**Product**
A six-axis robot arm on a pedestal, with a gripper that takes castings out of a die-casting machine.

**Who needs it**
Foundries that unload hot castings by hand and carry them to a trim press. The work is hot, dirty and repetitive.

**What it must do**
- Carry 35 kg at the tool flange, gripper included. The gripper supplied handles castings up to 5 kg, held by a round biscuit 50 mm across.
- Reach at least 1,600 mm from the base's turning axis to the wrist centre, into a die centred 1.3 m above the floor.
- Turn the base through at least 300°, and make a half turn with full load in 2 s.
- Pass castings overhead to the rear where columns block the swing.
- Take 100 N m about the wrist's roll and tilt axes, and 50 N m about the tool's turning axis.
- Turn each wrist axis at 300°/s or more, and the tool through at least two full turns.
- Return to a point within 0.1 mm.

**Limits**
- Floor space: 1,150 mm square.
- Arm without pedestal and gripper: 280 kg at most.
- Protection: IP54, against release spray, dust and hot splashes.
- No cable or hose hanging free from the elbow forward.

**Fits to**
- Tools to ISO 9409-1-50-4-M6.
- Existing robot mounts: four M16 bolts on a 300 mm square.
- Our separate control cabinet, 200 V three-phase, and shop air at 6 bar.

**Safety**
- The arm must not drop when power fails, nor the casting when an air hose fails.
- The three large axes need mechanical end stops.

**Business**
- 800 a year.
- A middle-priced product: cost matters, but so do uptime and quick repair.

**Design reasoning**

### What 35 kg does at full stretch

The payload weighs 343 N. At the 100 N m wrist limit its centre lies 0.29 m beyond the wrist centre.

Links of 700 mm with a 150 mm elbow offset would reach 150 + 700 + 716 = 1,566 mm, which is too short. I take 790 mm for the upper arm and 860 mm for the forearm: 150 + 790 + 873 = 1,813 mm. The surplus lets the pedestal stand further from the machine.

The shoulder axis (J2) is the hard one. I estimate 43 kg for the upper arm, 37 kg for the elbow, 20 kg for the forearm and 6 kg for the head, centred 0.40, 0.85, 1.40 and 1.70 m out. They load J2 with about 850 N m, and the payload adds 343 × 1.95 = 670 N m. That makes about 1,520 N m to hold the arm level.

### No balancer and no linkage

A balancer would relieve J2, but it takes room behind the shoulder, where the arm must pass overhead. A parallelogram link would bring the J3 motor and reducer down to the shoulder and save 16.2 kg × 9.81 × 0.79 = 126 N m. It meets its dead centre within 180°, though, and I want 245° between upper arm and forearm. So the J3 drive sits at the elbow, and at full stretch J2 works beyond its rated torque.

The 800 mm pedestal puts the J2 axis at 1,325 mm, level with the die. Its 6 mm walls form a 372 mm square at the top. J2's peak of 4,000 N m over a section modulus of 1,055 cm³ gives 3.8 MPa there against a yield of 235, so laser-cut, folded and welded mild steel is ample. The floor plate is 1,020 mm square.

### Three large joints

J1 to J3 use bought cycloidal reducers. Each contains two angular-contact bearings that carry the arm, so I add no main bearings. Their tilting limit must still be checked against J2's peak. Rated torque is motor × ratio × efficiency, capped by the gearing:

- **J1:** 12 × 130.3 × 0.80 = 1,250 N m, capped at 980; peak 2,450.
- **J2:** 12 × 141 × 0.85 = 1,438 N m; peak 4,000.
- **J3:** 6.4 × 121 × 0.85 = 658 N m, against about 600 to hold the forearm level; peak 1,960.

The J1 motor stands off the axis and drives through a 22:78 gear pair. This leaves the centre free for a cable tube of 52 mm bore. A motor on the axis would save the gears but push the cables into an outside loop.

Stretched out, with the motor's rotor included, J1 turns about 320 kg m². Its peak torque reaches 180°/s in 0.41 s, so a half turn takes about 1.4 s.

### Forearm roll

J4 needs a hollow shaft for the wrist's cables. Two spur stages of 9:1 give 81:1 around a spindle of 38 mm bore. The gearing is good for 140 N m. One crossed roller bearing, 80 × 120 × 16 mm, carries the spindle, so no second bearing strains against it.

The price is play. Each tooth of the module 1.5 output pair is thinned by 0.03 mm, which leaves 0.06 mm at 81 mm radius. That is 0.2 mm at a load centre 290 mm off the axis.

### A closed wrist with its motors behind it

Motors in the head would add weight at the far end and send cables across J5. I put both in the forearm, behind a sealed steel bulkhead, and drive the head through two 30:1 hypoid sets. J6 goes on through a mitre pair.

- **J5:** 2.4 × 102.5 × 0.74 = 182 N m. The mitres lay J6's 66 N m on the same ring gear, so 116 N m remains.
- **J6:** 1.3 × 70 × 0.72 = 66 N m, less 5 N m of seal drag, gives 61 N m.

The bulkhead also holds both pinion shafts. It is steel like them, so warming does not shift their bearing preload.

The J6 motor must also follow J5. At 5,000 rpm and 70:1 the two axes share 429°/s when their motions add up. With J5 at 350°/s, only 79°/s is left for J6.

### Iron near the base, aluminium far out

The base is cast iron, where weight does no harm. Turret and upper arm are ductile iron. Aluminium has less than half the stiffness, and the upper arm's beam is only 72 mm thick, so that it passes beside the elbow. Elbow, forearm, cover and wrist head are aluminium A356, since every kilogram there loads J2.

At 800 sets a year, sand casting suits these cored shapes without metal moulds. It asks for about 1.2° of draft and 3 mm of stock on machined faces. The curved shoulder guard and J3 cover are A356 too, 3 mm thick with 2° draft. They are cast under low pressure in metal moulds, since sand casting is unsure in so thin a wall. ABS would save 1.5 kg but not stand hot splashes, and folded sheet would need welded corners. Cable brackets and the J4 motor box are laser-cut and folded. Spur gears are hobbed, case-hardened and ground.

### Holding the biscuit

A 45 mm cylinder pulls two fingers shut through a toggle. On the rod side, 1,276 mm² × 0.6 MPa gives 766 N. I estimate 470 N a side at the biscuit. The fingers' hollows also hold it against a pull along the fingers. Across them friction works: 2 × 470 × 0.2 = 188 N, against 150 N for 5 kg at 30 m/s². A check valve on the gripper traps the air if a hose fails.

### Cables, air and the turning tool

One modular plug at the back of the base takes power and signals. The harness twists inside J1 and J4, and loops outside at shoulder and elbow. Over its free lengths it twists 170°/0.364 m = 467°/m at J1 and 200°/0.540 m = 370°/m at J4.

A hose across J6 would limit the tool's turns. Instead, air enters two galleries round the flange, between three O-rings. The two hoses still run in the open: 380 mm in a heat sleeve from the forearm's belly to a tie under the head, and about 110 mm on to the nose. They are PTFE for the heat.

### End stops

J2 and J3 land on rubber buffers of 52 × 32 mm. Stretched out at full speed, J2 with its motor's rotor brings about ½ × 263 × 3.14² = 1,300 J and J3 about 420 J, far more than these absorb. Both need larger dampers, and seats to match. J1 has a dog in the turret that meets a sleeved 28 mm pin in the base at 165 mm radius. The drive's peak puts 2,450/0.165 = 14.8 kN on it, 46 mm above its socket at the dog's lower edge and 55 mm at the middle of the contact. That is 320 to 380 MPa, about the yield of S355. A full-speed overrun is meant to bend the pin and spare the castings; a set screw frees it for renewal. At full stretch that is ½ × 320 × 3.14² = 1,580 J, which at a fully plastic moment of 1,300 N m bends it about 70°, so the dog may slip over. The pin must be thicker, and the castings worked out for its load.

### Assembly and repair

J1 is built upside down on the turret, then the base is bolted on. Pedestal, J2, upper arm and elbow follow. The forearm, with head and wrist drive, is built on the gear case's lid, which then slides onto the elbow.

The wrist has its own harness, plugged in over the J3 motor. Once the oil is drained and the cover with its 18 screws, the J6 ring gear, six block screws, the motor plugs and the harness's tie are off, the wrist drive lifts out as one unit. Encoder batteries change from outside.

### Check against the brief

- **35 kg payload:** met for moving, at J2's 4,000 N m peak. Long holding at full stretch is missed: about 1,520 N m against 1,438. So the buyer's controller must set J2's brake whenever the arm waits there, and the duty cycle's mean torque is to be worked out and tested.
- **5 kg castings:** to be tested; the friction margin is small, 1.25 where 2 is usual. A 63 mm cylinder must bring it to 188 × 2,803/1,276/150 = 2.75, with a bulkier gripper. The casting's moment about the biscuit must be added.
- **Reach:** met, 1,813 mm.
- **Base travel and half turn:** met, 340° and about 1.4 s by calculation. The thicker J1 pin will take a few degrees of the travel.
- **Overhead transfer:** the joint travels allow it; the cable loops are to be tested.
- **Wrist moments:** met, 140, 116 and 61 N m.
- **Wrist speed:** met for each axis alone, 350, 350 and 400°/s; not for J5 and J6 together. If the buyer needs that, J6 must have 50:1 and a larger motor.
- **Tool turns:** met, 900°. Wear of the air seals is to be tested.
- **0.1 mm repeatability:** missed by J4's play of 0.2 mm when the load changes sides, else to be tested. Away from balance the load itself keeps the teeth on one side; near it, a sprung disc beside the J4 output gear must do so, cold and warm. The first pair's play of 0.04 mm at 58.5 mm radius then leaves 0.04/58.5/9 × 290 = 0.02 mm, to be tested warm. J5's ring gear, 52 mm out, may play only 0.1 × 52/290 = 0.018 mm where its load changes sides; the maker must confirm that, or J5 needs a spring too.
- **Floor space:** met, 1,020 mm square.
- **Arm mass:** met, about 250 kg estimated. The arm is lifted in slings or a cradle. An M10 eye bolt is good for only 150 kg, so it serves the bare turret during assembly and then comes off. A screw shuts its thread, so that nobody hooks the arm by it.
- **IP54 and hot splashes:** to be tested. ABS softens at about 100 °C, so the shoulder guard and J3 cover are cast aluminium, like the elbow beside them. The test must also cover the battery lid at the back of the base, which is ABS.
- **No free cable or hose:** missed, by the loop and the plug leads at the elbow, the air hoses under the wrist and their short ends at the gripper. A sheet cover must enclose the plug leads, and clips must hold the gripper's ends and the 110 mm from the head's tie to the nose. Both have to be laid out against the bends of leads and hoses and the arm's sweep. Question to the buyer: may the loop and the wrist's 380 mm of hose, which have to flex, stay in their sleeves?
- **Tool flange and M16 mount:** met, four M6 on a 50 mm circle and four M16 on a 300 mm square.
- **Cabinet and air supply:** voltage and pressure met, with 200 V motors and a 6 bar cylinder. The buyer must confirm 33 A peaks, 90 V for the brakes and the encoders' protocol. The 5/2 valve that switches the gripper is not on the arm; the cell must provide it.
- **Power and hose failure:** spring-applied brakes and the check valve are fitted; holding is to be tested.
- **End stops:** fitted on all three axes, all too weak at full speed; impacts are to be tested on the stronger ones.
- **Cable life:** to be tested at the twists above.
- **Uptime and repair:** the wrist drive comes out whole; service life and repair times are to be worked out.
- **Cost:** not costed, which must come before release.

The model below still lacks the larger cylinder, the thicker J1 pin, the dampers at J2 and J3, the sprung disc at J4, the lead cover and the clips. They hold up its release, and so do the buyer's answers.

design.py (build123d, millimetres) builds the pieces and their assembly, and ends with product, the parts list, where each made piece names the folder of its shop programs. Its other words: bodies: what moves as one, the first standing still; joins: how the copies of a body hold; joints: a tree, each at 0 in the pose drawn; stops: copies that meet at the end of a range; loops: pins that close a linkage; couples: gears, screws, belts and cables; order: each copy with the way it comes from, and how far; show: about six seconds of the product at work; stands: false if it is held, hung or bolted down; mounted: what a wall, door or bench holds; yearly: how many are made in a year; spec: the ratings, loads, sizes and flows of such a product; drives: what moves each axis; tools: tool points with their payload; harnesses: wires and cables with their ends, holds and runs, cut to length. Part 1 of 5:

FILE: design.py
"""Six-axis 35 kg handling robot on a pedestal, with a take-out gripper for die castings."""

import contextlib
import functools
import math
from collections import namedtuple

from build123d import *


def polar(radius, angle, centre=(0, 0)):
    return centre[0] + radius * math.cos(math.radians(angle)), centre[1] + radius * math.sin(math.radians(angle))


def circle_of(count, diameter, start=0, centre=(0, 0)):
    return [polar(diameter / 2, start + 360 * k / count, centre) for k in range(count)]


def oblong(u0, u1, v0, v1, radius=0):
    return [(u0, v0, radius), (u1, v0, radius), (u1, v1, radius), (u0, v1, radius)]


def grid(us, vs):
    return [(u, v) for u in us for v in vs]


def both_sides(half):
    """An outline from its half on the +u side."""
    return [*half, *[(-u, *rest) for u, *rest in half[::-1]]]


def both_flanks(half):
    """An outline from its half on the +v side."""
    return [*[(u, -v, *rest) for u, v, *rest in half], *half[::-1]]


# Outlines are lists of corners (u, v, radius); u and v are the two axes across the view, in the order x, y, z.
# Profiles of round pieces are lists of (radius, height, chamfer).

# ---------------------------------------------------------------- axes
PEDESTAL_H = 800
SHOULDER = (150, 525)
UPPER_ARM, ELBOW_OFFSET, FOREARM, WRIST = 790, 150, 860, 100
POSE = {"J1": -115, "J2": 0.5, "J3": 65.5, "J4": -27, "J5": 100, "J6": -68.5}
# The controller counts J3 against the horizon, from -185 to 273 (458 degrees), of which J2 gives its share.
# Here J3 is the forearm's droop from square to the upper arm, which with J2 reaches all of these
TRAVEL = {"J1": (-170, 170), "J2": (-100, 160), "J3": (-175, 70), "J4": (-200, 200), "J5": (-140, 140), "J6": (-450, 450)}
SPEED = {"J1": 180, "J2": 180, "J3": 200, "J4": 350, "J5": 350, "J6": 400}

# ---------------------------------------------------------------- shop sizes
STOCK = 3  # on machined faces of castings
DRAFT = math.tan(math.radians(1.2))
LEAD_IN, OVERRUN, TOOLING_HOLE = 0.5, 0.2, 6.5
SLIP, PRESS, K5, SNUG = 0.015, 0.015, 0.005, 0.005  # on the radius of a pilot, a pressed shaft, a bearing seat and a motor pinion's bore
TIGHT = 0.02  # off a bore that grips a pin or an outer ring
CLAMP_GAP, SHIM = 0.2, 0.5  # a clamping ring stands off its housing, so that it bears on the bearing alone; shims are chosen at assembly
RUBBER_GASKET, SOFT_GASKET, PAPER_GASKET = (1, 0.8), (3, 2.5), (0.5, 0.45)  # thickness, free and squeezed; the soft one seals on a cast face
RING_WIDE, RING_DEEP = 1.5, 0.8  # an O-ring's groove, in cords
RING_LEAD_IN = (2, 20)  # length and angle, where an O-ring enters a bore: ISO 3601-2
DOWEL_SLOT = 0.75  # each way from its dowel
PITCH = {3: 0.5, 4: 0.7, 5: 0.8, 6: 1, 8: 1.25, 10: 1.5, 12: 1.75, 16: 2}
CLEARANCE = {3: 3.4, 4: 4.5, 5: 5.5, 6: 6.6, 8: 9, 10: 11, 12: 13.5, 16: 17.5}
COUNTERBORE = {4: 8, 5: 9.5, 6: 11, 8: 15, 10: 17.5, 12: 20, 16: 34}
CAP_HEAD = {3: (5.5, 2.5), 4: (7, 3), 5: (8.5, 4), 6: (10, 5), 8: (13, 6), 10: (16, 8), 12: (18, 10), 16: (24, 14)}
PLUG_M, PLUG_PITCH, PLUG_L, PLUG_COLLAR = 12, 1.5, 7, 17

# ---------------------------------------------------------------- bought drives
Motor = namedtuple("Motor", "name side length flange bolts bolt spigot shaft reach end_screw torque grams stack")
Stack = namedtuple("Stack", "outside bore length")  # the stator's laminations; no motor's rated torque asks more than 16 kPa of its air gap
END_WINDING, AIR_GAP = 7, 0.5
LARGE_MOTOR = Motor("AC servo motor 200 V 3 kW 12 N m, up to 4500 rpm, with brake, absolute encoder, shaft seal and key", 130, 205, 14, 145, 8, 110, 22, 40, 6, 12, 12500, Stack(120, 78, 88))
J3_MOTOR = Motor("AC servo motor 200 V 2 kW 6.4 N m, up to 4500 rpm, with brake, absolute encoder, shaft seal and key", 100, 175, 12, 115, 8, 95, 19, 40, 6, 6.4, 6400, Stack(92, 60, 76))
J4_MOTOR = Motor("AC servo motor 200 V 750 W 2.4 N m, up to 5000 rpm, with brake, absolute encoder, shaft seal and key", 80, 150, 8, 90, 5, 70, 16, 30, 5, 2.4, 2900, Stack(72, 46, 62))
J5_MOTOR = Motor("AC servo motor 200 V 750 W 2.4 N m, up to 6000 rpm, with brake, absolute encoder, shaft seal and key", 80, 126, 8, 90, 5, 70, 16, 25, 4, 2.4, 2900, Stack(72, 46, 48))
J6_MOTOR = Motor("AC servo motor 200 V 400 W 1.3 N m, up to 5000 rpm, with brake, absolute encoder, shaft seal and key", 60, 112, 7, 70, 5, 50, 11, 25, 4, 1.3, 1500, Stack(54, 35, 45))
WRIST_MOTORS = (J5_MOTOR, J6_MOTOR)
SHAFT_COLLAR = 10  # from a large motor's face to the shoulder of its shaft

Reducer = namedtuple("Reducer", "name ratio pins pin_circle pin flange flange_top body case_bolts case_bolt bore cranks cam sun bolts bolt grams")
J1_REDUCER = Reducer("hollow two-stage cycloidal reducer 36.75:1, 980 N m", 36.75, 52, 100, 6, 250, 76, 250, 232, 8, 66, 64, 26, 38, 166, 12, 19500)
J2_REDUCER = Reducer("two-stage cycloidal reducer 141:1, 1600 N m", 141, 40, 88, 6, 246, 33, 202, 222, 10, 25, 50, 28, 11, 140, 12, 22000)
J3_REDUCER = Reducer("two-stage cycloidal reducer 121:1, 784 N m", 121, 40, 68, 5, 190, 25, 156, 172, 8, 22, 38, 22, 9.5, 104, 10, 9800)
# Heights in a reducer, from its output face
RV_CASE, RV_SEAL, RV_BEARINGS, RV_BEARING_W = (5, 76), 8, (16, 51), 12
RV_DISCS, RV_DISC_W, RV_PLANETS, RV_THROW, RV_JOURNAL = (29, 40), 10, (64, 73), 1.2, 16
RV_PILOT, RV_SCREW_SEAT, RV_FACE_RING, RV_CASE_RING_Z, J1_CASE_RING = 4, 16, 80, 42, 215

Gear = namedtuple("Gear", "module teeth shift")
J1_PINION, J1_WHEEL = Gear(2, 22, 0), Gear(2, 78, 0)
J4_PINION, J4_WHEEL = Gear(1, 13, 0.4), Gear(1, 117, -0.4)
J4_SECOND, J4_OUTPUT = Gear(1.5, 12, 0.4), Gear(1.5, 108, -0.4)
WRIST_PINION, J5_IDLER, J5_WHEEL, J6_WHEEL = Gear(1, 12, 0.3), Gear(1, 67, -0.3), Gear(1, 41, 0.3), Gear(1, 28, -0.3)
MITRE, HYPOID_RATIO = Gear(3, 24, 0), 30
BACKLASH = 0.02  # off each tooth, in modules


def tip(gear):
    return gear.module * (gear.teeth / 2 + 1 + gear.shift)


def centres(a, b):
    return a.module * (a.teeth + b.teeth) / 2


def output_d(reducer):
    return 2 * reducer.pin_circle - 4


def output_bolts(reducer, centre=(0, 0)):
    return circle_of(12, reducer.bolts, 15, centre)


def output_dowel(reducer, centre=(0, 0)):
    return [polar(reducer.bolts / 2, 180, centre)]


def case_bolts(reducer, centre=(0, 0)):
    """J1 leaves one out, for its pinion."""
    return circle_of(16, reducer.case_bolts, 90, centre)[1:] if reducer is J1_REDUCER else circle_of(16, reducer.case_bolts, 11.25, centre)


def spigot_ring(motor):
    return min(motor.spigot + 2, motor.side - 5)


def motor_bolts(motor, centre=(0, 0), turn=0):
    return circle_of(4, motor.bolts, 45 + turn, centre)


# ---------------------------------------------------------------- pedestal
TOP_PLATE, TOP_PLATE_T = 400, 20
WALL_T, WALL_BEND, WALL_LEAN, WALL_BAND, COLLAR = 6, 8, 20, 30, 372
FLOOR_PLATE, FLOOR_OPENING, FLOOR_T = 1020, 840, 15
ANCHOR_HOLES = [p for p in grid((-482, -160, 160, 482), (-482, -160, 160, 482)) if 482 in map(abs, p)]
FLOOR_DOWEL_HOLES = grid((-482, 482), (-400, 400))

# ---------------------------------------------------------------- base
FOOT, FOOT_T, FOOT_SEAT = 343, 24, 22
FOOT_BOLTS = grid((-150, 150), (-150, 150))
FOOT_DOWELS = grid((155,), (-115, 115))
BARREL_R, BASE_FRONT, BASE_TOP, BASE_WALL, BASE_ROOF = (182, 154), (171, 157), 232, 12, 208  # at foot and top
J1_FACE = BASE_TOP - RV_PILOT
NOSE_X, NOSE_HALF, NOSE_TOP = -152, 110, 198
NOSE_FACE = NOSE_X + SOFT_GASKET[1]
FRONT_RIB, ZERO_PAD, FOOT_BLEND = (90, 30), oblong(134, 154, -12, 12, 3), 10  # the rib's half width at foot and top
WINDOW = oblong(-84, 84, 48, 178, 12)
PANEL, PANEL_T = oblong(-100, 100, 30, 196, 6), 4
PANEL_SCREWS = grid((-92, 92), (56, 122, 188)) + grid((0,), (38, 188))
HOOD_AT, HOOD_SCREWS = (-52, 107), grid((-68, -36), (55.5, 158.5))  # size 16B housing
GLANDS = (-18.5, 18.5)
# Its hinged frame has four slots and an earth terminal. Module: place, slots, contacts, amps
MODULES, MODULE_W, MODULE_BACK, FRAME_BACK, FRAME_EARTH = {"RM1": (22, 1, 8, 16), "RM2": (0, 2, 36, 10), "RP1": (-22, 1, 36, 4)}, 14.6, -18, -6, 36
BATTERY_AT, BATTERY_SCREWS = (44, 138), grid((10, 78), (138,))
AIR_INLETS, EARTH_AT = grid((68,), (60, 77, 94)), (-84, 38)
# Steel spacers in the gasket let the panel's screws and the earth screw be tightened metal to metal
PANEL_SPACER, TOOTHED_WASHER, SPRING_WASHER, BOND_AT = (6.4, 10, SOFT_GASKET[1]), (6.4, 11, 0.7), (6.1, 11.8, 1.6), (-10, 166)
EARTH_LUG_T, EARTH_LUG_MOUTH = 1, (26.5, 3.5)
BOARD_AT, BOARD_SIZE, BOARD_T, BOARD_HOLES, BOARD_STANDOFF = (14, 74), (56, 40), 1.6, grid((-24, 24), (-16, 16)), 8
BASE_TIE, BASE_CLAMPS = (-44, 0), circle_of(4, 124, 45)
GALLERY_Z, GALLERY_D, J1_OUTLET_Z = 225, 76, 217  # the way out for the J1 grease
STOP_ANGLE = 55
STOP_PIN_AT, STOP_DOG_AT = circle_of(2, 330, STOP_ANGLE)
STOP_PIN_D, STOP_PIN_L, STOP_PIN_SUNK, STOP_PIN_NECK, STOP_BOSS, STOP_SLEEVE = 28, 134, 70, (12, 13), 70, (27, 32, 30)  # the neck's radius and height
STOP_DOG_D, STOP_DOG_SUNK, STOP_DOG_H, STOP_DOG_W, STOP_EAR = 32, 38, 22, 22, 60
TUBE_D = 60
CABLE_TUBE = [(26, 0, 2), (TUBE_D / 2 + 3 * PRESS, 0, 1), (TUBE_D / 2 + 3 * PRESS, 17), (32, 17), (32, 19), (TUBE_D / 2, 19), (TUBE_D / 2, 176, 1), (26, 176, 2)]

# ---------------------------------------------------------------- turret
TURRET_UNDER, TURRET_PLATE, DECK, TURRET_PARTING = 300, 348, 374, -78
TURRET_PLAN = [(137, TURRET_PARTING, 0), (134, 132, 134), (-134, 138, 75), (-138, TURRET_PARTING, 0), (-136, -137, 55), (70, -137, 60), (136, -92, 0)]
J1_MOTOR_AT = (0, centres(J1_PINION, J1_WHEEL))
J1_GEAR_Z, J1_GEAR_SCREWS, J1_BEARING_Z = 314, circle_of(6, 96), 340
J1_WHEEL_PROFILE = [(J1_REDUCER.sun, 0, 0.5), (tip(J1_WHEEL), 0), (tip(J1_WHEEL), 18), (66, 18), (66, 11), (J1_REDUCER.sun, 11, 0.5)]
J1_PINION_PROFILE = [(14.5, 0), (tip(J1_PINION), 0), (tip(J1_PINION), 21), (18, 21), (18, 51, 0.5), (11, 51, 0.5), (11, 20), (14.5, 20)]
OUTPUT_Y = -125  # output faces of the J2 and J3 reducers
J2_SEAT_Y, J2_MOTOR_Y = OUTPUT_Y + J2_REDUCER.flange_top, 42
TURRET_BARREL = [(0, J2_SEAT_Y - STOCK), (121.5, J2_SEAT_Y - STOCK), (122, TURRET_PARTING), (121.3, -48, 20), (85, 0), (0, 0)]
TURRET_ROWS = [(TURRET_PARTING, [(34, 304, 4), (156, 304, 3), (161, 322, 30), (268, 484, 110), (268, 643, 114), (34, 643, 114)]),
               (-15, [(52, 306, 4), (131, 306, 3), (133, 346, 40), (247, 490, 70), (247, 626, 58), (52, 626, 62)]),
               (J2_MOTOR_Y - 1, [(70, 308, 2), (115, 308, 3), (117, 380, 40), (240, 497, 50), (240, 620, 45), (70, 620, 45)])]
# The lower buffer lands on the lug two degrees past the forward end of J2, and on the horn just past the rear end
STOP_LUG, STOP_HORN = oblong(110, 201, 303, 360, 4), [(-52, 408, 6), (60, 365, 6), (60, 437, 6), (-52, 437, 6)]
COLUMN_HOLLOW = [(-150, [(64, 358, 6), (160, 358, 6), (184, 396, 6), (108, 398, 20), (64, 424, 6)]), (TURRET_PARTING, [(62, 356, 6), (164, 356, 6), (190, 398, 6), (110, 400, 20), (62, 428, 6)]),
                 (20, [(80, 358, 6), (92, 358, 6), (126, 398, 6), (110, 400, 20), (80, 422, 6)])]
EYE_SEAT = 651
FORK_LUGS, FORK_Y, FORK_HOLES = (62, -58), 148, (315, 333)
TURRET_CLAMPS = [polar(J1_REDUCER.case_bolts / 2, a) for a in (45, 135, 180, 225)]
SHOULDER_TIE, J1_INLET, J2_OUTLET = (-36, -113), (133, (0, 320)), (611, (85, -15))  # a port's seat and place
TUBE_CAP, TUBE_CAP_R, TUBE_CAP_H, TUBE_CAP_FOOT, TUBE_CAP_SCREWS = -56, 34, 22, 8, grid((-48,), (-14, 14))
COVER_T, COVER_DRAFT = 3, 2
GUARD_NOTCH, NOTCH_Y, NOTCH_LEAN = oblong(-110, 78, 320, DECK + 8, 12), (30, 172), 3  # it clears the deck, and its edges lean for the mould's shut-off
GUARD = [(-84, 350, 14), (80, 350, 30), (240, 497, 50), (240, 620, 45), (72, 620, 20), (44, 647, 24), (-84, 647, 34)]
GUARD_BEVEL = (46, 24, 26, 34, 40, 46, 20)  # side by side
GUARD_Y = (J2_MOTOR_Y, 221, 254)

# ---------------------------------------------------------------- upper arm
ARM_INNER, ARM_PARTING, ARM_OUTER, ARM_WALL, HUB_OUTER = -116, -152, -188, 8, -194
ARM_SIDE = [(-112, 0, 18), (118, 0, 18), (118, 56, 30), (84, 230, 900), (50, 690, 260), (82, 790, 18), (-82, 790, 18), (-50, 690, 160), (-72, 450, 1500), (-74, 170, 400), (-112, 62, 30)]
ARM_HOLLOW = (140, 686)
LOWER_HUB, UPPER_HUB = (132, 102, -149), (102, 76, -150)  # outer radius, pocket radius, screw seat
CORE_HOLES, CORE_HOLE_D = [(0, 268), (2, 440)], 42
HUB_RELIEF, ARM_CLAMPS = 70, [(x + side * 9, z) for x, z in CORE_HOLES for side in (-1, 1)]
CABLE_HOLES, CABLE_HOLE_D = [(0, 196), (0, 640)], 56
BUFFERS, SPARE_SEAT, BUFFER_Y, BUFFER_D, BUFFER_H = [(-16, 200), (-16, 625)], (38, 200), -92, 52, 32
ARM_TIES, ARM_EARTH_AT = [((0, 236), -90), ((0, 600), 90)], (52, 186)

# ---------------------------------------------------------------- elbow
ELBOW_PARTING, CASE_BACK, CASE_FLOOR, LID_SEAM, LID_FACE = 90, 86, 100, 174, 182
J4_AT = (0, ELBOW_OFFSET)
GEAR_CASE = [(0, 36, 40), (135, 49, 12), (186, 95, 12), (186, 159, 12), (37, 251, 12), (-37, 251, 12), (-81, 215, 30), (-109, 165, 20), (-104, 106, 30), (-62, 54, 30)]
LID_SCREWS = [(33, 242), (82, 213), (130, 183), (177, 154), (177, 99), (131, 58), (66, 51), (0, 45), (-57, 62), (-95, 109), (-100, 163), (-74, 209), (-33, 242)]
LID_DOWELS = [(178, 126), (-98, 136)]
J4_IDLER_ANGLE, J4_MOTOR_ANGLE = -15, 55
J4_IDLER_AT = polar(centres(J4_SECOND, J4_OUTPUT), J4_IDLER_ANGLE, J4_AT)
J4_MOTOR_AT = polar(centres(J4_PINION, J4_WHEEL), J4_MOTOR_ANGLE, J4_IDLER_AT)
J3_SEAT_Y, J3_MOTOR_Y, ELBOW_SIDE, J4_MOTOR_X = OUTPUT_Y + J3_REDUCER.flange_top, 10, 140, 55
ELBOW_BARREL = [(-100, -97, 97), (ELBOW_PARTING, -101, 0), (98, -98, 6), (170, 45, 0), (ELBOW_PARTING, 101, 0), (-100, 97, 96)]
ELBOW_TRAY = [(-61, -97.8, 22), (ELBOW_PARTING, -101, 0), (98, -98, 6), (170, 45, 0), (160, 62, 0), (ELBOW_PARTING, 64, 0), (-61, 60, 6)]
TRAY_ROOM = [(-55, -90, 16), (92, -92, 10), (152, 28, 10), (72, 34, 10), (72, 100, 4), (-55, 100, 4)]
BOX_Y, BOX_Z, BOX_X, BOX_T, BLOCK_FRONT = (74, 173), (123, 233), (-112, 80), 1.5, 113
J3_MOTOR_SEAT, J3_WALL_Y, BOX_INNER_LEG = oblong(-53.5, 53.5, -53.5, 53.5, 25.3), -5.5, 70
BOX_SCREWS, SHIELD_SCREWS = grid((67,), (135, 155)), grid((62,), (214, 224))
SHIELD_X, SHIELD_Z, SHIELD_W = (39, 82), (200, 229), 19
TOP_PADS, TOP_PAD_Z, TOP_PAD_HOLES = (112, 158), 257, (-26, 26)
TOOL_SOCKET, AIR_OUTLET, OIL_PLUGS = (100, 8), (104, -26), [(110, 122), (150, 108)]
TOOL_SOCKET_FLANGE, TOOL_SOCKET_SCREWS = oblong(-19, 19, -19, 19, 4), grid((-14.5, 14.5), (-14.5, 14.5))
PLUG_PADS, PLUG_PAD_Y, PLUG_PAD_HOLE = [oblong(98, 122, 110, 154, 4), oblong(139, 161, 97, 119, 6)], 190, (108, 145)
DRAIN_PLUG, DRAIN_Y = (105, 71), 174
J3_COVER = [(-61, -98, 24), (96, -98, 18), (96, -44, 15), (70, -38, 6), (70, 40, 16), (6, 119, 18), (-61, 119, 24)]
J3_COVER_Y = (ELBOW_SIDE + 1, 193)
CASE_PLUGS, TRAY_DRAINS = [(-34, 216), (52, 206), (156, 100)], grid((-30, 40), (40, 110))
BARREL_CLAMPS = [polar(J3_REDUCER.case_bolts / 2, 78.75 + 45 * k) for k in range(4)]
ELBOW_TIE, PLUG_TABLE_SEAT, PLUG_TABLE_Z = (-76, 125), (0, -15), 96
J3_STOP, J3_STOP_X, J3_OUTLET = oblong(-90, -62, 153, 179, 5), 33, (-96, (-28, 0))  # the buffer lands two degrees past the end of J3
J3_FRONT_STOP = [(105, oblong(-91.2, -60.8, -55.5, 30, 3)), (158, oblong(-90, -62, -36.3, 28, 3))]  # its slope takes the buffer two degrees past the other end
J4_BEARING_X, SPINDLE_X, J4_GEAR_X, J4_SHAFT_X, J4_PINION_X, J4_SEAL_X, SPINDLE_BOSS = 151, 70, 122, 90, 58, 74, 67
J4_RING_SCREWS, FOREARM_SCREWS = circle_of(16, 134, 7.5), circle_of(12, 67, 15)
SPINDLE_RINGS, LID_LAND, J4_RING_T = (53, 80), 14, 7
WAVE_WASHER, WAVE_WASHER_H, J4_KEY = (26.4, 31.6, 0.4), 1.6, (11, 18)  # the washer is 3 high when free; the key's start and length
# One crossed roller bearing carries the spindle, and no second one strains against it: it bears 2060 N m of tilt, where J3's peak gives 1300
J4_SPINDLE = [(19, 0, 1.5), (24, 0, 1.5), (24, 30), (27 - SLIP, 30, 0.5), (27 - SLIP, 81.1), (40 + K5, 81.1, 0.5), (40 + K5, 97), (45, 97, 1), (45, 113, 0.5),
              (25 - SLIP, 113), (25 - SLIP, 118, 0.5), (19, 118, 1)]
J4_OUTPUT_PROFILE = [(27, 8, 0.5), (68, 8), (68, 0), (tip(J4_OUTPUT), 0), (tip(J4_OUTPUT), 20), (45, 20), (45, 29, 0.5), (27, 29, 0.5)]
J4_RING = [(53, 0, 0.5), (58.5, 0), (59.8, CLAMP_GAP), (73, CLAMP_GAP, 0.5), (73, J4_RING_T, 0.3), (53, J4_RING_T, 0.5)]
SPINDLE_CAP, SPINDLE_CAP_SCREWS = [(29, -6.5), (36 - SLIP, -6.5, 0.5), (36 - SLIP, 0), (47, 0), (47, 8, 1), (0, 8), (0, 0), (29, 0)], circle_of(4, 83, 45)
J4_SHAFT = [(0, 0), (6 + K5, 0, 0.5), (6 + K5, 10), (7.5 + PRESS, 10, 0.3), (7.5 + PRESS, 30), (tip(J4_SECOND), 30), (tip(J4_SECOND), 54), (7.5, 54), (7.5, 62), (6 + K5, 62), (6 + K5, 72, 0.5), (0, 72)]
J4_WHEEL_PROFILE = [(7.5, 0, 0.5), (12, 0, 0.5), (12, 4), (tip(J4_WHEEL), 4), (tip(J4_WHEEL), 14), (13, 14), (13, 20, 0.5), (7.5, 20, 0.5)]
J4_PINION_PROFILE = [(8 + SNUG, 0, 0.5), (13, 0, 0.5), (13, 27.5), (9, 32), (5.5, 32), (5.5, 44), (tip(J4_PINION), 44), (tip(J4_PINION), 58), (0, 58), (0, 28), (8 + SNUG, 28)]

# ---------------------------------------------------------------- forearm
NECK_X, FORE_HALF, COVER_SEAM, COVER_TOP, COVER_INSIDE, BLADE, BELLY, FORE_WALL = 183, 68, 90, 113, 107, 46, -57, 6
NECK = [(0, NECK_X - 5), (66, NECK_X - 5), (66, 189, 2), (59, 192, 5), (61, 330, 200), (63, 400), (0, 400)]
# x, half width, half width of the top, top, top of the side, half width of the underside, underside
FORE_ROWS = [(352, 52, 18, 50, 20, 20, -50), (472, 67, 46, COVER_SEAM, 52, 52, BELLY), (524, FORE_HALF, 64, COVER_SEAM, 84, 56, BELLY)]
BELLY_LINE = [(696, BELLY - 1, 25), (752, BLADE - STOCK, 16)]
COVER_SIDE = [(505, 34, 10), (528, FORE_HALF, 16), (905, FORE_HALF, 22), (935.5, 42, 22)]
COVER_PLAN = both_flanks(COVER_SIDE)
COVER_CROWN = both_flanks([(531, 22, 8), (548, 52, 10), (897, 52, 12), (919, 32, 12)])
COVER_HUMP = [(COVER_TOP - 8, both_flanks([(519, 28, 8), (538, 59, 10), (612, 59, 4)])), (COVER_TOP + 6, both_flanks([(533, 19, 10), (548, 42, 12), (564, 42, 4)]))]
COVER_ROOM = both_flanks([(533, 32, 16), (548, 56, 16), (893, 56, 20), (919, 32, 20)])
COVER_SCREWS = both_flanks([(518, 30), (540, 60), *[(579 + 64 * k, 61) for k in range(6)], (928, 30)])
COVER_SEAT, COVER_PLUGS = 98, grid((665, 872), (-36, 36))
HOSE_GLAND = (620, 39)
OPENING, RING_ROOM = oblong(528, 840, -55, 55, 14), 120
SIDE_PAD, SIDE_PAD_Y, SIDE_PAD_HOLES, TOP_HOLES = oblong(406, 456, -28, 36, 6), FORE_HALF + 3, grid((415, 447), (-20, 28)), grid((494,), (-25, 25))
BELLY_SCREWS = grid((0.3, 0.6), (-40, 40))  # share of the way up the belly's slope, and y
BELLY_SPOT_FACE = (12, 1)  # across, and deep under the skin
# The wrist's gear train
# The pinion block is a bulkhead, sealed all round and on both shafts, and the motors lie dry behind it. Ahead of it hypoids, mitres and bearings
# share an oil bath, filled and drained by the front pair of cover plugs. The rear pair serves the grease in the closed spur case.
J5_AT = (FOREARM, 0)
J5_SHAFT_AT, J6_SHAFT_AT = SHAFTS_AT = [(22, 82.5), (-22, 86.5)]
J5_IDLER_ANGLE, J5_MOTOR_ANGLE, J6_MOTOR_ANGLE = -104, -117, -82
J5_IDLER_AT = polar(centres(J5_WHEEL, J5_IDLER), J5_IDLER_ANGLE, J5_SHAFT_AT)
J5_MOTOR_AT = polar(centres(J5_IDLER, WRIST_PINION), J5_MOTOR_ANGLE, J5_IDLER_AT)
J6_MOTOR_AT = polar(centres(J6_WHEEL, WRIST_PINION), J6_MOTOR_ANGLE, J6_SHAFT_AT)
MOTORS_AT = [J5_MOTOR_AT, J6_MOTOR_AT]
PLATE_X, PLATE_T, PLATE_FOOT, SPIGOT_DEPTH, HUB_FLOOR, SPUR_X, WHEEL_HUB, SPUR_FLOOR, PINION_FLOOR, SPUR_FOOT = 642, 10, -44, 3.5, 676, 681, 3, 696, 700, -22
# The block is steel like its shafts, so that the preload of their thrust bearings stays as it is set when the wrist warms
BLOCK_X, BLOCK_HALF, BLOCK_SEAT, BLOCK_GAP, BATH_FLOOR_X = (704, 786), 50, 60, 0.1, 719
BLOCK_TOP, SPUR_CASE_X = COVER_INSIDE - BLOCK_GAP, (PLATE_X + PLATE_T + PAPER_GASKET[1], BLOCK_X[0] - PAPER_GASKET[1])
# The block's collar is a wedge both ways: its O-ring meets the saddles of forearm and cover in the last 4 mm, face to face.
# A dab of sealant goes on the two spots where it crosses the cover's gasket.
BULKHEAD_X, BULKHEAD_RIB, BULKHEAD_GROOVE, BULKHEAD_CORD, SADDLE_R = 735, 12, (4, 2.2), 3, 8  # the groove's width and depth
BULKHEAD = (BULKHEAD_X - BULKHEAD_RIB / 2, BULKHEAD_X + BULKHEAD_RIB / 2)
SADDLE = [(49, BLOCK_SEAT, SADDLE_R), (54, COVER_SEAM + RUBBER_GASKET[1] / 2, 0), (50, COVER_INSIDE, SADDLE_R)]
PINION_BLOCK = both_sides([(y - BLOCK_GAP, min(z, BLOCK_TOP), SADDLE_R) for y, z, _ in SADDLE])
MOTOR_PLATE = both_sides([(BLOCK_HALF, PLATE_FOOT, 10), (BLOCK_HALF, BLOCK_TOP, 0.5)])
SPUR_CASE = [(-BLOCK_HALF, 30, 10), (-36, SPUR_FOOT, 8), (26, SPUR_FOOT, 10), (BLOCK_HALF, 0, 10), *MOTOR_PLATE[1:3]]
SPUR_ROOMS = [(2 * tip(gear) + 1.2, [centre]) for gear, centre in ((J5_IDLER, J5_IDLER_AT), (J5_WHEEL, J5_SHAFT_AT), (J6_WHEEL, J6_SHAFT_AT))]
HUB_ROOM, PINION_ROOM = 26, 16
SPUR_SCREWS, SPUR_SCREW_SEAT, SPUR_DOWELS, PORT_RING = [(-41, 66.5), (41, 66.5), (-2, 99)], 699.5, [(-1, 69), (42, 99)], 16
PLATE_SCREWS, PLATE_DOWELS = [(-45, 101.5), (44.5, 101), (44.5, 53), (42, 5)], [(-38, 35), (34, -5)]
SUNK_PLATE_SCREWS = [polar(22, 200, J5_MOTOR_AT), polar(22, 340, J5_MOTOR_AT), polar(18.5, 235, J6_MOTOR_AT)]  # under the motors' spigots
STAY_AT, STAY_SCREWS, STAY_FOOT, STAY_W, BASE_STAY_L, WRIST_STAY_L = (38, 32), grid((0,), (-6, 6)), 8, 24, 160, 108
BLOCK_SCREWS, BLOCK_DOWELS, BLOCK_SCREW_SEAT = grid((746, 762, 778), (-43, 43)), grid((754,), (-34, 34)), 98
NEEDLE_D, NEEDLE_W, THRUST_D, THRUST_W, THRUST_X, NUT_W = 30, 20, 35, 10, (730, BLOCK_X[1]), 8  # NKXR 20, and the faces that the pair bears on
PINION_SHAFT = [(0, 0.5), (6, 0.5, 0.5), (6, 16), (7.5, 16, 0.5), (7.5, 31), (10, 31, 0.6), (10, 115.5), (13.5, 115.5), (13.5, 119.5, 1), (9, 119.5), (7, 122), (7, 145, 1), (0, 145)]
HYPOID_FACE, HYPOID_T, HYPOID_WEB, WHEEL_KEY = 13, 6.8, 4.5, (2, 12)  # the key's start and length
J5_BEARING_Z, J5_RING_SEAT, J5_RING_Z, J6_RING_Z = 52, 64, 68.5, 100.5
Mount = namedtuple("Mount", "bore heel screw screws dowels")
J5_MOUNT = Mount(50, 59, 5, tuple(circle_of(8, 60, 22.5)), tuple(circle_of(2, 60)))
J6_MOUNT = Mount(20, 53, 6, tuple(polar(18, a) for a in (45, 90, 135, 225, 270, 315)), tuple(circle_of(2, 36)))
J5_RING, J5_RING_SCREWS = [(45, 1, 0.3), (50.2, 1), (50.2, 0), (59.7, 0, 0.5), (59.7, 4, 0.3), (45, 4, 0.5)], circle_of(12, 109, 15)
# Ground to fit: its step nips the bearing's inner ring, and its thickness sets the J5 mesh
J5_SPACER = [(25, 0, 0.5), (34.5, 0), (34.5, 0.5 - TIGHT), (41, 0.5 - TIGHT), (41, 4, 0.3), (25, 4, 0.3)]
PINION_WALL, PINION_BORE, PINION_KEYWAY, PINION_TEETH = 4, 23, 20, (38.5, 49.5)
J5_IDLER_PROFILE = [(13 - K5, 0, 0.5), (tip(J5_IDLER), 0), (tip(J5_IDLER), 10), (11.5, 10), (11.5, 9), (13 - K5, 9)]
IDLER_STUD = [(0, -48.5), (5 - SLIP, -48.5, 0.5), (5 - SLIP, -12), (5 + K5, -11.5), (5 + K5, -3), (7, -3), (7, 0), (5 + PRESS, 0), (5 + PRESS, 7.5, 0.5), (0, 7.5)]

# ---------------------------------------------------------------- wrist head
HEAD_X, HEAD_HALF, HEAD_Z, HEAD_ROOM, MITRE_ROOM, HEAD_MOUTH = (-68, 58), 56, (-47, 45), 67, 80, 77
HUB_Z, HUB_D, HUB_SCREWS = 39, 104, [polar(46, side * a) for a in (45, 75, 105, 135) for side in (1, -1)]
HUB_DOWELS, HUB_RING, HUB_BORE, HUB_FACE = circle_of(2, 92, 90), 78, 21 - TIGHT / 2, 25.5
HUB_T, HUB_TRACK, HUB_SCREW_SEAT = HEAD_Z[1] - HUB_Z, J5_BEARING_Z - HUB_Z, 2.7
J5_HUB = [(37.5, 0), (HUB_D / 2 - 2 * SLIP, 0, 0.5), (HUB_D / 2 - 2 * SLIP, HUB_T, 0.3), (39, HUB_T), (39, HUB_TRACK, 0.8), (35 + K5, HUB_TRACK), (35 + K5, HUB_FACE, 0.5),
          (25 - SLIP, HUB_FACE), (25 - SLIP, 45, 0.5), (HUB_BORE, 45, 0.5), (HUB_BORE, 33), (18.5, 33), (18.5, 19.5), (HUB_BORE, 19.5), (HUB_BORE, 3, 0.5), (33, 3)]
MITRE_FACE, MITRE_BACK, MITRE_WIDTH = 22, 43, 17  # from the wrist centre
TAPER_W, CROSS_BEARINGS, CROSS_FLANGE = 15, (MITRE_BACK + SHIM, 87), J6_RING_Z - HYPOID_WEB - SHIM  # 32004, back to back; the outer faces of the pair
CROSS_SHAFT = [(0, MITRE_FACE + 1), (10 + K5, MITRE_FACE + 1, 0.5), (10 + K5, CROSS_BEARINGS[1]), (13, CROSS_BEARINGS[1]), (13, 88.5), (24, 88.5, 0.5), (24, CROSS_FLANGE, 0.5),
               (10 - SLIP, CROSS_FLANGE), (10 - SLIP, J6_RING_Z, 0.5), (0, J6_RING_Z)]
J6_BEARING_X, NOSE_FLANGE, NOSE_T, NOSE_D, NOSE_END, NOSE_SCREWS = 55, 90, 10, 88, 99, grid((-37, 37), (-37, 37))
# ISO 9409-1-50-4-M6
FLANGE = [(0, -77), (10 + K5, -77, 0.5), (10 + K5, CLAMP_GAP - 45), (25 + K5, CLAMP_GAP - 45, 0.5), (25 + K5, -32), (29, -32), (29, -31), (31.5, -31, 1),
          (31.5, 0, 0.5), (15.75, 0, 0.5), (15.75, -6), (0, -6)]
# No hose crosses J6. The gripper's air goes from the nose into two galleries round the flange, between three O-rings, and on through flange and adapter.
# A vent between the first ring and the oil seal keeps air out of the oil
J6_SEAL_X, NOSE_BORE, NOSE_FLAT, NOSE_VENT = 78, 63.2, -41.5, (79.3, 0)
SWIVEL_RINGS, SWIVEL_RING, SWIVEL_GROOVE, SWIVEL_GALLERY, AIR_WAY = (82, 89, 96), 59.5, (29.8, 2.6), (30.5, 2.4), 2  # a groove's root radius and width
NOSE_PORTS, FLANGE_PORTS, ADAPTER_RING = [(sum(SWIVEL_RINGS[k:k + 2]) / 2, y) for k, y in enumerate((7, -7))], grid((21, -21), (0,)), (3.5, 1.5)
SWIVEL_DRAG = 5  # N m
FLANGE_BOLTS, FLANGE_DOWEL = circle_of(4, 50, 45), [(0, 25)]
J6_SPACER, J6_SPACER_SCREWS = [(10.05, 0, 0.5), (14, 0, 0.5), (14, 3.5), (29, 3.5, 0.5), (29, 11.5, 0.5), (10.05, 11.5, 0.5)], circle_of(8, 39.5, 22.5)
HEAD_TIE, HEAD_TIE_BOSS = (-44, (-20, 0)), -28  # the seat of the hoses' bracket, and the floor over its screws
HEAD_CAP, CAP_SCREWS = [(21, -7), (25 - SLIP, -7, 0.5), (25 - SLIP, 0), (43, 0), (43, 20, 4), (0, 20), (0, 14), (21, 14)], circle_of(4, 62, 45)

# ---------------------------------------------------------------- bracket and gripper
BRACKET_L, BRACKET_W, BRACKET_H, BRACKET_T, BRACKET_ROOT, BRACKET_TIP = 314, 70, 84, 8, 28, 28
ADAPTER_T, ADAPTER_SCREWS = 20, grid((10,), (-26, 26))
HEEL_SCREWS = grid((10,), (-9.5, 9.5))  # they pull the floor of the bracket onto the adapter, which takes the moment of the load
HOSE_EXIT = (162, -16)
GRIP_Z, GRIP_HALF, GRIP_H, GRIP_X, GRIP_BORE, GRIP_BORE_END = -84, 30, 68, (204, 255), 45, 235
SPACER, SPACER_T, GRIP_SCREWS = oblong(194, 309, -30, 30, 2), 8, grid((222, 238), (-19, 19))
SENSOR_SCREW = (278, 31)  # on both sides and in front, for the jaw sensors
LUG_END, LUG_GAP, LUG_T, PIVOT = 304, 22, 12, (290, 24)
SIDE_PLATE_SCREWS, END_CAP_SCREWS, END_CAP_T, PORTS = grid((212, 246), (-27, 27)), grid((-14, 14), (-28, 28)), 6, grid((209, 232), (-5,))
END_CAP_RING = 49  # it lies in the cap, clear of the bore's lead-in
ELBOW_FITTING = (7.5, 7)  # from its seat to its knee, and on to its mouth
VALVE, VALVE_T, VALVE_PORTS = oblong(202, 239, -12, 16, 2), 12, [(x, z + 13) for x, z in PORTS]
LINK_L, LINK_ANGLE, LINK_T, LINK_PIN, ROD_PIN, STROKE = 20, 15, 6, 4, (268, 5), (-3, 10)
TAIL_PIN = polar(LINK_L, 90 + LINK_ANGLE, ROD_PIN)
PISTON_X, PISTON_GROOVES = 211, [(20.4, 5.3, 3.4), (8.35, 30, 2.7)]  # root radius, height, width
PISTON = [(0, 0), (22.46, 0, 2.5), (22.46, 14, 2.5), (9.97, 14), (9.97, 62, 0.5), (0, 62)]  # the chamfers let the air in at the ends of the stroke
# A 50 mm biscuit lies in the hollows of the fingers, whose tips close round it; the toggle then gives 470 N a side
FINGER = [(257, 18.5, 5), (277, 18.5, 11), (284, 15, 8), (312, 15, 8), (335, 24, 11), (372, 24, 11), (396, 9, 1), (401, 17, 1), (375, 34, 4), (282, 33, 8), (257, 30.5, 5)]
FINGER_UNDER, FINGER_HOLE, FINGER_HOLE_D = -34, (316, -25), 10
TIP_HOLE = (12, -24)  # square to the cranked tip: so far from its end, and its height

# ---------------------------------------------------------------- cable brackets
TIE_T, TIE_W, TIE_FOOT, TIE_H, TIE_SCREWS = 2, 30, 10, 60, grid((0,), (-9, 9))
SHOULDER_TIE_H = 24  # the turret's bracket is short, since the upper arm swings over it
TIE_SLOTS = [oblong(x - 3.5, x + 3.5, -8, 8, 1) for x in (9, 27, 45)]
# The wrist's harness is plugged in over the J3 motor, on a table to which its plugs are tied
PLUG_TABLE = [(-14, -26, 3), (14, -26, 3), (14, 3, 1), (40, 3, 3), (40, 19, 3), (-26, 19, 3), (-26, 117, 3), (-68, 117, 3), (-68, 3, 3), (-14, 3, 1)]
PLUG_TABLE_SCREWS, TABLE_TIE, PLUGS_X = grid((-7, 7), PLUG_TABLE_SEAT[1:]), (22, 11), -46
PLUG_TABLE_SLOTS = [oblong(TABLE_TIE[0] + x - 1.5, TABLE_TIE[0] + x + 1.5, TABLE_TIE[1] - 3, TABLE_TIE[1] + 3, 1) for x in (-9, 9)]
PLUG_TABLE_SLOTS += [oblong(PLUGS_X + x - 3, PLUGS_X + x + 3, y - 1.5, y + 1.5, 1) for x, y in grid((-12, 12), (17, 111))]


# ================================================================ places and features
def spot(axis, level, u=0, v=0):
    return Vector(*{"X": (level, u, v), "Y": (u, level, v), "Z": (u, v, level)}[axis[-1]])


def way(axis):
    return spot(axis, -1 if axis[0] == "-" else 1)


def at(axis, level, point=(0, 0), turn=0):
    """A place whose z points along the axis."""
    return Location(Plane(spot(axis, level, *point), x_dir=spot(axis, 0, 1, 0), z_dir=way(axis))) * Rot(0, 0, turn)


def each(axis, level, points=((0, 0),)):
    return [at(axis, level, point) for point in points]


def outline(axis, level, corners):
    """A flat face with rounded corners."""
    points, ends, edges = [spot(axis, level, *c[:2]) for c in corners], [], []
    for k, (p, c) in enumerate(zip(points, corners)):
        a, b, r = (points[k - 1] - p).normalized(), (points[(k + 1) % len(points)] - p).normalized(), sum(c[2:])
        half = math.radians(a.get_angle(b)) / 2
        ends.append((p + a * (r / math.tan(half)), p + (a + b).normalized() * (r / math.sin(half) - r), p + b * (r / math.tan(half))) if r else (p,))
    for here, there in zip(ends, ends[1:] + ends[:1]):
        if len(here) == 3:
            edges.append(Edge.make_three_point_arc(*here))
        if (there[0] - here[-1]).length > 1e-6:
            edges.append(Edge.make_line(here[-1], there[0]))
    return Face(Wire(edges))


def inset(corners, by, least=1):
    """The outline moved inward, all round or side by side."""
    points, by = [Vector(*c[:2]) for c in corners], by if isinstance(by, tuple) else (by,) * len(corners)
    sense = math.copysign(1, sum(a.cross(b).Z for a, b in zip(points, points[1:] + points[:1])))
    moved = []
    for k, (p, c) in enumerate(zip(points, corners)):
        a, b = (p - points[k - 1]).normalized(), (points[(k + 1) % len(points)] - p).normalized()
        turn = sense * a.cross(b).Z
        q = p + (b * by[k - 1] - a * by[k]) / turn
        moved.append((q.X, q.Y, sum(c[2:]) and max(c[2] - by[k] * math.copysign(1, turn), least)))
    return moved


def lofted(axis, rows, ruled=True):
    """A solid through rows of (level, outline)."""
    return Solid.make_loft([outline(axis, level, corners).outer_wire() for level, corners in rows], ruled)


def slab(axis, corners, start, end):
    return Solid.extrude(outline(axis, start, corners), spot(axis, end - start))


def rim(solid, axis, level):
    """The edges that lie at that level."""
    return [e for e in solid.edges() if all(abs((e @ t).dot(spot(axis, 1)) - level) < 1e-3 for t in (0, 0.5, 1))]


def drafted(axis, corners, start, end, edge=0, slope=DRAFT):
    """A boss that narrows from start to end, where its edge is rounded."""
    boss = lofted(axis, [(start, corners), (end, inset(corners, slope * abs(end - start)))])
    return boss.fillet(edge, rim(boss, axis, end)) if edge else boss


def blend(axis, corners, level, radius):
    """The cast fillet round the foot of a boss."""
    arc = [polar(radius, angle, (radius - 1.5, radius - 0.5)) for angle in (255, 225, 200)]
    return lofted(axis, [(level + up * sum(way(axis)), inset(corners, -out)) for out, up in arc], ruled=False)


def parted(axis, corners, start, parting, end, edge=0):
    """A block that narrows both ways from its parting."""
    block = lofted(axis, [(level, inset(corners, DRAFT * abs(level - parting))) for level in (start, parting, end)])
    return block.fillet(edge, rim(block, axis, start) + rim(block, axis, end)) if edge else block


def spun(corners, place=Location()):
    """A round body from corners (radius, height, fillet)."""
    return Solid.revolve(outline("Y", 0, corners), 360, Axis.Z).moved(place)


def rod(d, start, end, place=Location()):
    return Solid.make_cylinder(d / 2, end - start, Plane.XY.offset(start)).moved(place)


def stub(d, height, place, edge=0):
    """A round boss with draft, d across at its top."""
    return spun([(0, 0), (d / 2 + 2 * DRAFT * height, 0), (d / 2, height, edge), (0, height)], place)


def chamfered(profile):
    points = []
    for k, corner in enumerate(profile):
        p, size = Vector(*corner[:2]), sum(corner[2:])
        near = [p + (Vector(*q[:2]) - p).normalized() * size for q in (profile[k - 1], profile[(k + 1) % len(profile)])]
        points += [(q.X, q.Y) for q in near[:2 if size else 1]]
    return points


FEATURES, CUTTERS = [[]], []


def piece(make):
    """Builds a piece once, and keeps the list of its features beside it."""
    @functools.cache
    def built(*sizes):
        FEATURES.append([])
        return make(*sizes), FEATURES.pop()

    @functools.wraps(make)
    def shape(*sizes):
        return built(*sizes)[0]

    shape.features = lambda *sizes: built(*sizes)[1]
    return shape


@contextlib.contextmanager
def machined():
    """The features within are cut together."""
    CUTTERS.append([])
    yield
    add(CUTTERS.pop(), mode=Mode.SUBTRACT, clean=False)


def feature(kind, solids, mode=Mode.SUBTRACT, **sizes):
    if CUTTERS:
        CUTTERS[-1] += solids if isinstance(solids, list) else [solids]
    else:
        add(solids, mode=mode, clean=False)
    FEATURES[-1].append(dict(kind=kind, **sizes))


def turned(profile):
    feature("turned", spun(chamfered(profile)), Mode.ADD, profile=chamfered(profile))


def groove(root, height, width):
    feature("groove", spun(oblong(root, root + 5, height, height + width)), root=root, height=height, width=width)


def ring_groove(places, bore, cord=2):
    """For an O-ring in a flat face."""
    middle, width, depth = (bore + cord) / 2, RING_WIDE * cord, RING_DEEP * cord
    feature("ring_groove", [spun(oblong(middle - width / 2, middle + width / 2, -depth, 0), p) for p in places], places=places, d=2 * middle, width=width, depth=depth)


def ring_recess(axis, face, bore, cord=2):
    """For an O-ring round a spigot."""
    recess(each(axis, face - sum(way(axis)) * RING_DEEP * cord), bore + 2.6 * cord, RING_DEEP * cord)

def cord_groove(axis, corners, middle, width, depth):
    """For an O-ring round an outline."""
    walls, root = (middle - width / 2, middle + width / 2), inset(corners, depth)
    feature("cord_groove", slab(axis, inset(corners, -1), *walls) - slab(axis, root, *walls), axis=axis, corners=root, walls=walls)


def saddle(axis, corners, start, end):
    """A seat along x with slanting sides; a ball mill fits its corners."""
    feature("saddle", slab("X", corners, start, end), axis=axis, corners=corners, start=start, end=end)


def extruded(axis, corners, start, end):
    feature("extruded", slab(axis, corners, start, end), Mode.ADD, axis=axis, corners=corners, start=start, end=end)


def faced(axis, level):
    """All that stands beyond the level comes off."""
    feature("faced", slab(axis, oblong(-1200, 1200, -1200, 1200), level, level + 50 * sum(way(axis))), axis=axis, level=level)


def pocket(axis, floor, corners, height, island=None):
    """A flat floor with upright walls, round an island if there is one."""
    room = slab(axis, corners, floor, floor + height * sum(way(axis)))
    feature("pocket", room - slab(axis, island, floor - height - 1, floor + height + 1) if island else room, axis=axis, level=floor, corners=corners, height=height, island=island)


def recess(places, d, height, cored=0):
    """A round pocket that rises from its floor."""
    feature("recess", [rod(d, 0, height + OVERRUN, p) for p in places], places=places, d=d, height=height, cored=cored)


def seat(places, d, height, cored=0):
    """A fitted bore that rises from its shoulder to a lead-in."""
    shape = [(0, 0), (d / 2, 0), (d / 2, height - LEAD_IN), (d / 2 + LEAD_IN + OVERRUN, height + OVERRUN), (0, height + OVERRUN)]
    feature("seat", [spun(shape, p) for p in places], places=places, d=d, height=height, cored=cored)


def ring_seat(places, d, height):
    """A fitted bore that an O-ring enters over a shallow lead-in."""
    length, angle = RING_LEAD_IN
    shape = [(0, 0), (d / 2, 0), (d / 2, height - length), (d / 2 + (length + OVERRUN) * math.tan(math.radians(angle)), height + OVERRUN), (0, height + OVERRUN)]
    feature("ring_seat", [spun(shape, p) for p in places], places=places, d=d, height=height)


def drilled(places, d, depth):
    feature("drilled", [rod(d, -depth - OVERRUN, OVERRUN, p) for p in places], places=places, d=d, depth=depth)


def tooling_holes(places, depth):
    """They take the screws that hold a casting on the mill."""
    feature("tooling", [rod(TOOLING_HOLE, -depth, 0, p) for p in places], places=places, d=TOOLING_HOLE, depth=depth)


def reamed(places, d, depth):
    feature("reamed", [rod(d, -depth, OVERRUN, p) for p in places], places=places, d=d, depth=depth)


def dowel_slots(axis, level, points, d, depth, toward=(0, 0)):
    """Each holds its dowel sideways only, and points at the pilot or dowel that centres the piece."""
    half = (d + TIGHT) / 2
    for middle in (Vector(*point) for point in points):
        run = (Vector(*toward) - middle).normalized()
        corners = [middle + run * u + Vector(-run.Y, run.X) * v for u, v, _ in oblong(-half - DOWEL_SLOT, half + DOWEL_SLOT, -half, half)]
        pocket(axis, level - depth * sum(way(axis)), [(c.X, c.Y, half) for c in corners], depth + OVERRUN)


def hole_and_slot(axis, level, points, d, depth):
    """They take two dowels, whatever their distance."""
    reamed(each(axis, level, points[:1]), d, depth)
    dowel_slots(axis, level, points[1:], d, depth, points[0])


def tapped(places, m, depth, pitch=0, above=OVERRUN):
    """The tap drill runs three pitches past the thread."""
    pitch = pitch or PITCH[m]
    shape = [(0, above), (m / 2, above), (m / 2, -depth), ((m - pitch) / 2, -depth), ((m - pitch) / 2, -depth - 3 * pitch), (0, -depth - 3 * pitch)]
    feature("tapped", [spun(shape, p) for p in places], places=places, d=m, depth=depth, pitch=pitch, above=above)


def screw_holes(places, m, depth, sunk=0):
    """Clearance holes under the heads' seats, counterbored if these lie deep."""
    if sunk:
        recess(places, COUNTERBORE[m], sunk)
    drilled(places, CLEARANCE[m], depth)


def plug_seat(place, sunk, through):
    """A spot face, a plug's thread, and the drilling on into the room."""
    recess([place], PLUG_COLLAR + 3, sunk)
    tapped([place], PLUG_M, 10, PLUG_PITCH)
    if through > 10:
        drilled([place], 8, through)


def countersunk(places, m, depth):
    drilled(places, CLEARANCE[m], depth)
    feature("countersunk", [spun([(0, OVERRUN), (1.12 * m + OVERRUN, OVERRUN), (0.4 * m, -0.72 * m), (0, -0.72 * m)], p) for p in places], places=places, d=2.24 * m)


KEYS = {11: (4, 2.5, 1.8), 12: (4, 2.5, 1.8), 15: (5, 3, 2.3), 16: (5, 3, 2.3), 19: (6, 3.5, 2.8), 20: (6, 3.5, 2.8), 22: (6, 3.5, 2.8)}  # DIN 6885: width, depth in shaft and hub


def keyway(d, start, end, side=1):
    width, _, depth = KEYS[d]
    feature("keyway", slab("Z", oblong(0, side * (d / 2 + depth), -width / 2, width / 2), start, end), width=width, to=d / 2 + depth, start=start, end=end)


def keyseat(d, start, length, side="+X"):
    width, depth, _ = KEYS[d]
    pocket(side, sum(way(side)) * (d / 2 - depth), oblong(-width / 2, width / 2, start, start + length, width / 2), depth + 1)


def flank(module, teeth, shift):
    """Radius and half the angle of a tooth, from root to tip."""
    pitch, pressure = module * teeth / 2, math.radians(20)
    base, root, top = pitch * math.cos(pressure), pitch + module * (shift - 1.25), pitch + module * (shift + 1)
    half = module * (math.pi / 2 + 2 * shift * math.tan(pressure) - BACKLASH) / (2 * pitch) + math.tan(pressure) - pressure
    low = max(base, root)
    curve = [(r, math.degrees(half - math.tan(math.acos(base / r)) + math.acos(base / r))) for r in (low, (low + top) / 2, top)]
    return [(root, curve[0][1])] * (root < base) + curve


def toothed(profile, gear, start, end):
    """A turned blank with involute spur teeth, one of them on +x."""
    flanks = [[Vector(*polar(r, 360 * k / gear.teeth + side * half), start) for r, half in flank(*gear)][::-side] for k in range(gear.teeth) for side in (-1, 1)]
    edges, hub = [], tip(gear) - 2.25 * gear.module - 0.05
    for k, (points, following) in enumerate(zip(flanks, flanks[1:] + flanks[:1])):
        arc, foot = (points[:3], points[2:]) if k % 2 else (points[-3:], points[:-2])
        edges += [Edge.make_three_point_arc(*arc), *([Edge.make_line(*foot)] if len(foot) > 1 else []), Edge.make_line(points[-1], following[0])]
    feature("turned", spun(chamfered([(hub, c[1]) if c[0] == tip(gear) else c for c in profile])), Mode.ADD, profile=chamfered(profile))
    crown = Face(Wire(edges), [Wire.make_circle(hub, Plane.XY.offset(start))])
    feature("teeth", Solid.extrude(crown, (0, 0, end - start)), Mode.ADD, gear=gear, start=start, end=end)


def meshed(driver, turn, driven, bearing):
    """How far the driven gear is turned to mesh; bearing is the direction in which it lies from the driver."""
    return bearing + 180 + 180 / driven.teeth - (turn - bearing) * driver.teeth / driven.teeth


def pierced(corners, holes=(), windows=()):
    cuts = [Face(Wire.make_circle(d / 2, Plane((*p, 0)))) for d, points in holes for p in points] + [outline("Z", 0, w) for w in windows]
    return functools.reduce(Face.cut, cuts, outline("Z", 0, corners)).face()


def sheet(t, corners, holes=(), windows=()):
    """The face of a sheet piece that stays flat; holes are (diameter, points)."""
    flat = pierced(corners, holes, windows)
    feature("sheet", Solid.extrude(flat, (0, 0, t)), Mode.ADD, t=t, face=flat)


def fold(t, radius, angle, edge, width, corners, holes=(), windows=()):
    """A flange folded up from an edge. The edge's place has x pointing out of the sheet; the flange's outline starts at x = 0."""
    hinge, flat = Axis((0, 0, t + radius), (0, -1, 0)), pierced(corners, holes, windows)
    bend = Solid.revolve(outline("X", 0, oblong(-width / 2, width / 2, 0, t)), angle, hinge)
    leg = Solid.extrude(flat, (0, 0, t)).rotate(hinge, angle)
    feature("fold", [bend.moved(edge), leg.moved(edge)], Mode.ADD, radius=radius, angle=angle, edge=edge, width=width, face=flat)


# ================================================================ pedestal
@piece
def make_floor_plate():
    with BuildPart() as plate:
        half, hole = FLOOR_PLATE / 2, FLOOR_OPENING / 2
        sheet(FLOOR_T, oblong(-half, half, -half, half, 10), [(22, ANCHOR_HOLES)], [oblong(-hole, hole, -hole, hole, 40)])
        drilled(each("+Z", FLOOR_T, FLOOR_DOWEL_HOLES), 12, FLOOR_T)
    return plate.part


@piece
def make_top_plate():
    with BuildPart() as plate:
        sheet(TOP_PLATE_T, oblong(-TOP_PLATE / 2, TOP_PLATE / 2, -TOP_PLATE / 2, TOP_PLATE / 2, 3))
        tapped(each("+Z", TOP_PLATE_T, FOOT_BOLTS), 16, TOP_PLATE_T)
        reamed(each("+Z", TOP_PLATE_T, FOOT_DOWELS), 12 - TIGHT, TOP_PLATE_T + 1)
    return plate.part


def pedestal_wall(width):
    """An upright band, and a skirt that leans out; z = 0 is the inside."""
    lean = math.radians(WALL_LEAN)
    drop = PEDESTAL_H - TOP_PLATE_T - FLOOR_T - WALL_BAND - (WALL_BEND + WALL_T) * math.sin(lean)
    sheet(WALL_T, oblong(0, WALL_BAND, -width / 2, width / 2))
    fold(WALL_T, WALL_BEND, WALL_LEAN, Pos(WALL_BAND, 0), width, both_flanks([(0, width / 2), (drop / math.cos(lean), width / 2 + drop * math.tan(lean))]))


@piece
def make_wide_wall():
    with BuildPart() as wall:
        pedestal_wall(COLLAR)
    return wall.part


@piece
def make_narrow_wall():
    with BuildPart() as wall:
        pedestal_wall(COLLAR - 2 * WALL_T)
    return wall.part


# ================================================================ base
def stop_boss():
    """Round the J1 stop pin"""
    (x, y), half = STOP_PIN_AT, STOP_BOSS / 2
    return oblong(x - half, x + half, y - half, y + half, half - 1)


def base_front(behind):
    """The plane of the barrel's flat front, facing inward."""
    return Plane((BASE_FRONT[0] - behind, 0, 0), z_dir=(-BASE_TOP, 0, BASE_FRONT[1] - BASE_FRONT[0]))


@functools.cache
def base_skin():
    foot = oblong(-FOOT / 2, FOOT / 2, -FOOT / 2, FOOT / 2, 21)
    low, high = BARREL_R
    with BuildPart() as skin:
        # The barrel swells out through the sides of the foot
        add(spun([(0, -STOCK), (low, -STOCK), (high, BASE_TOP - 1, 6), (130, BASE_TOP - 1), (128, BASE_TOP + STOCK), (0, BASE_TOP + STOCK)], Rot(0, 0, 180)))
        skirt = spun([(0, 10), (low + 12, 10), (low + 12, FOOT_T - 1), (low - 3, FOOT_T + 1, FOOT_BLEND), (low - 9, FOOT_T + 25), (0, FOOT_T + 25)], Rot(0, 0, 180))
        add(skirt & drafted("Z", inset(foot, 2.6), FOOT_T - 4, FOOT_T + 30))
        split(bisect_by=base_front(1))
        add(lofted("Z", [(z, oblong(100, x, -half, half, 8)) for z, x, half in zip((0, BASE_TOP - 1), BASE_FRONT, FRONT_RIB)]))
        add([drafted("Z", ZERO_PAD, BASE_TOP - 3, BASE_TOP + STOCK).moved(Rot(0, 0, turn)) for turn in (0, 180)])
        split(bisect_by=Plane((NOSE_FACE, 0, NOSE_TOP - 8), z_dir=(1, 0, -DRAFT)))
        nose = both_flanks([(NOSE_FACE - 6, NOSE_HALF + 1, 12), (-62, 146, 30), (20, 110, 30)])
        add(lofted("Z", [(10, nose), (NOSE_TOP, inset(nose, 4)), (NOSE_TOP + 22, inset(nose, 24, 8))]))
        split(bisect_by=Plane(at("+X", NOSE_FACE)))
        add(drafted("Z", stop_boss(), 12, BASE_TOP + STOCK))
        add(drafted("Z", foot, -STOCK, FOOT_T, 2))
    return skin.part
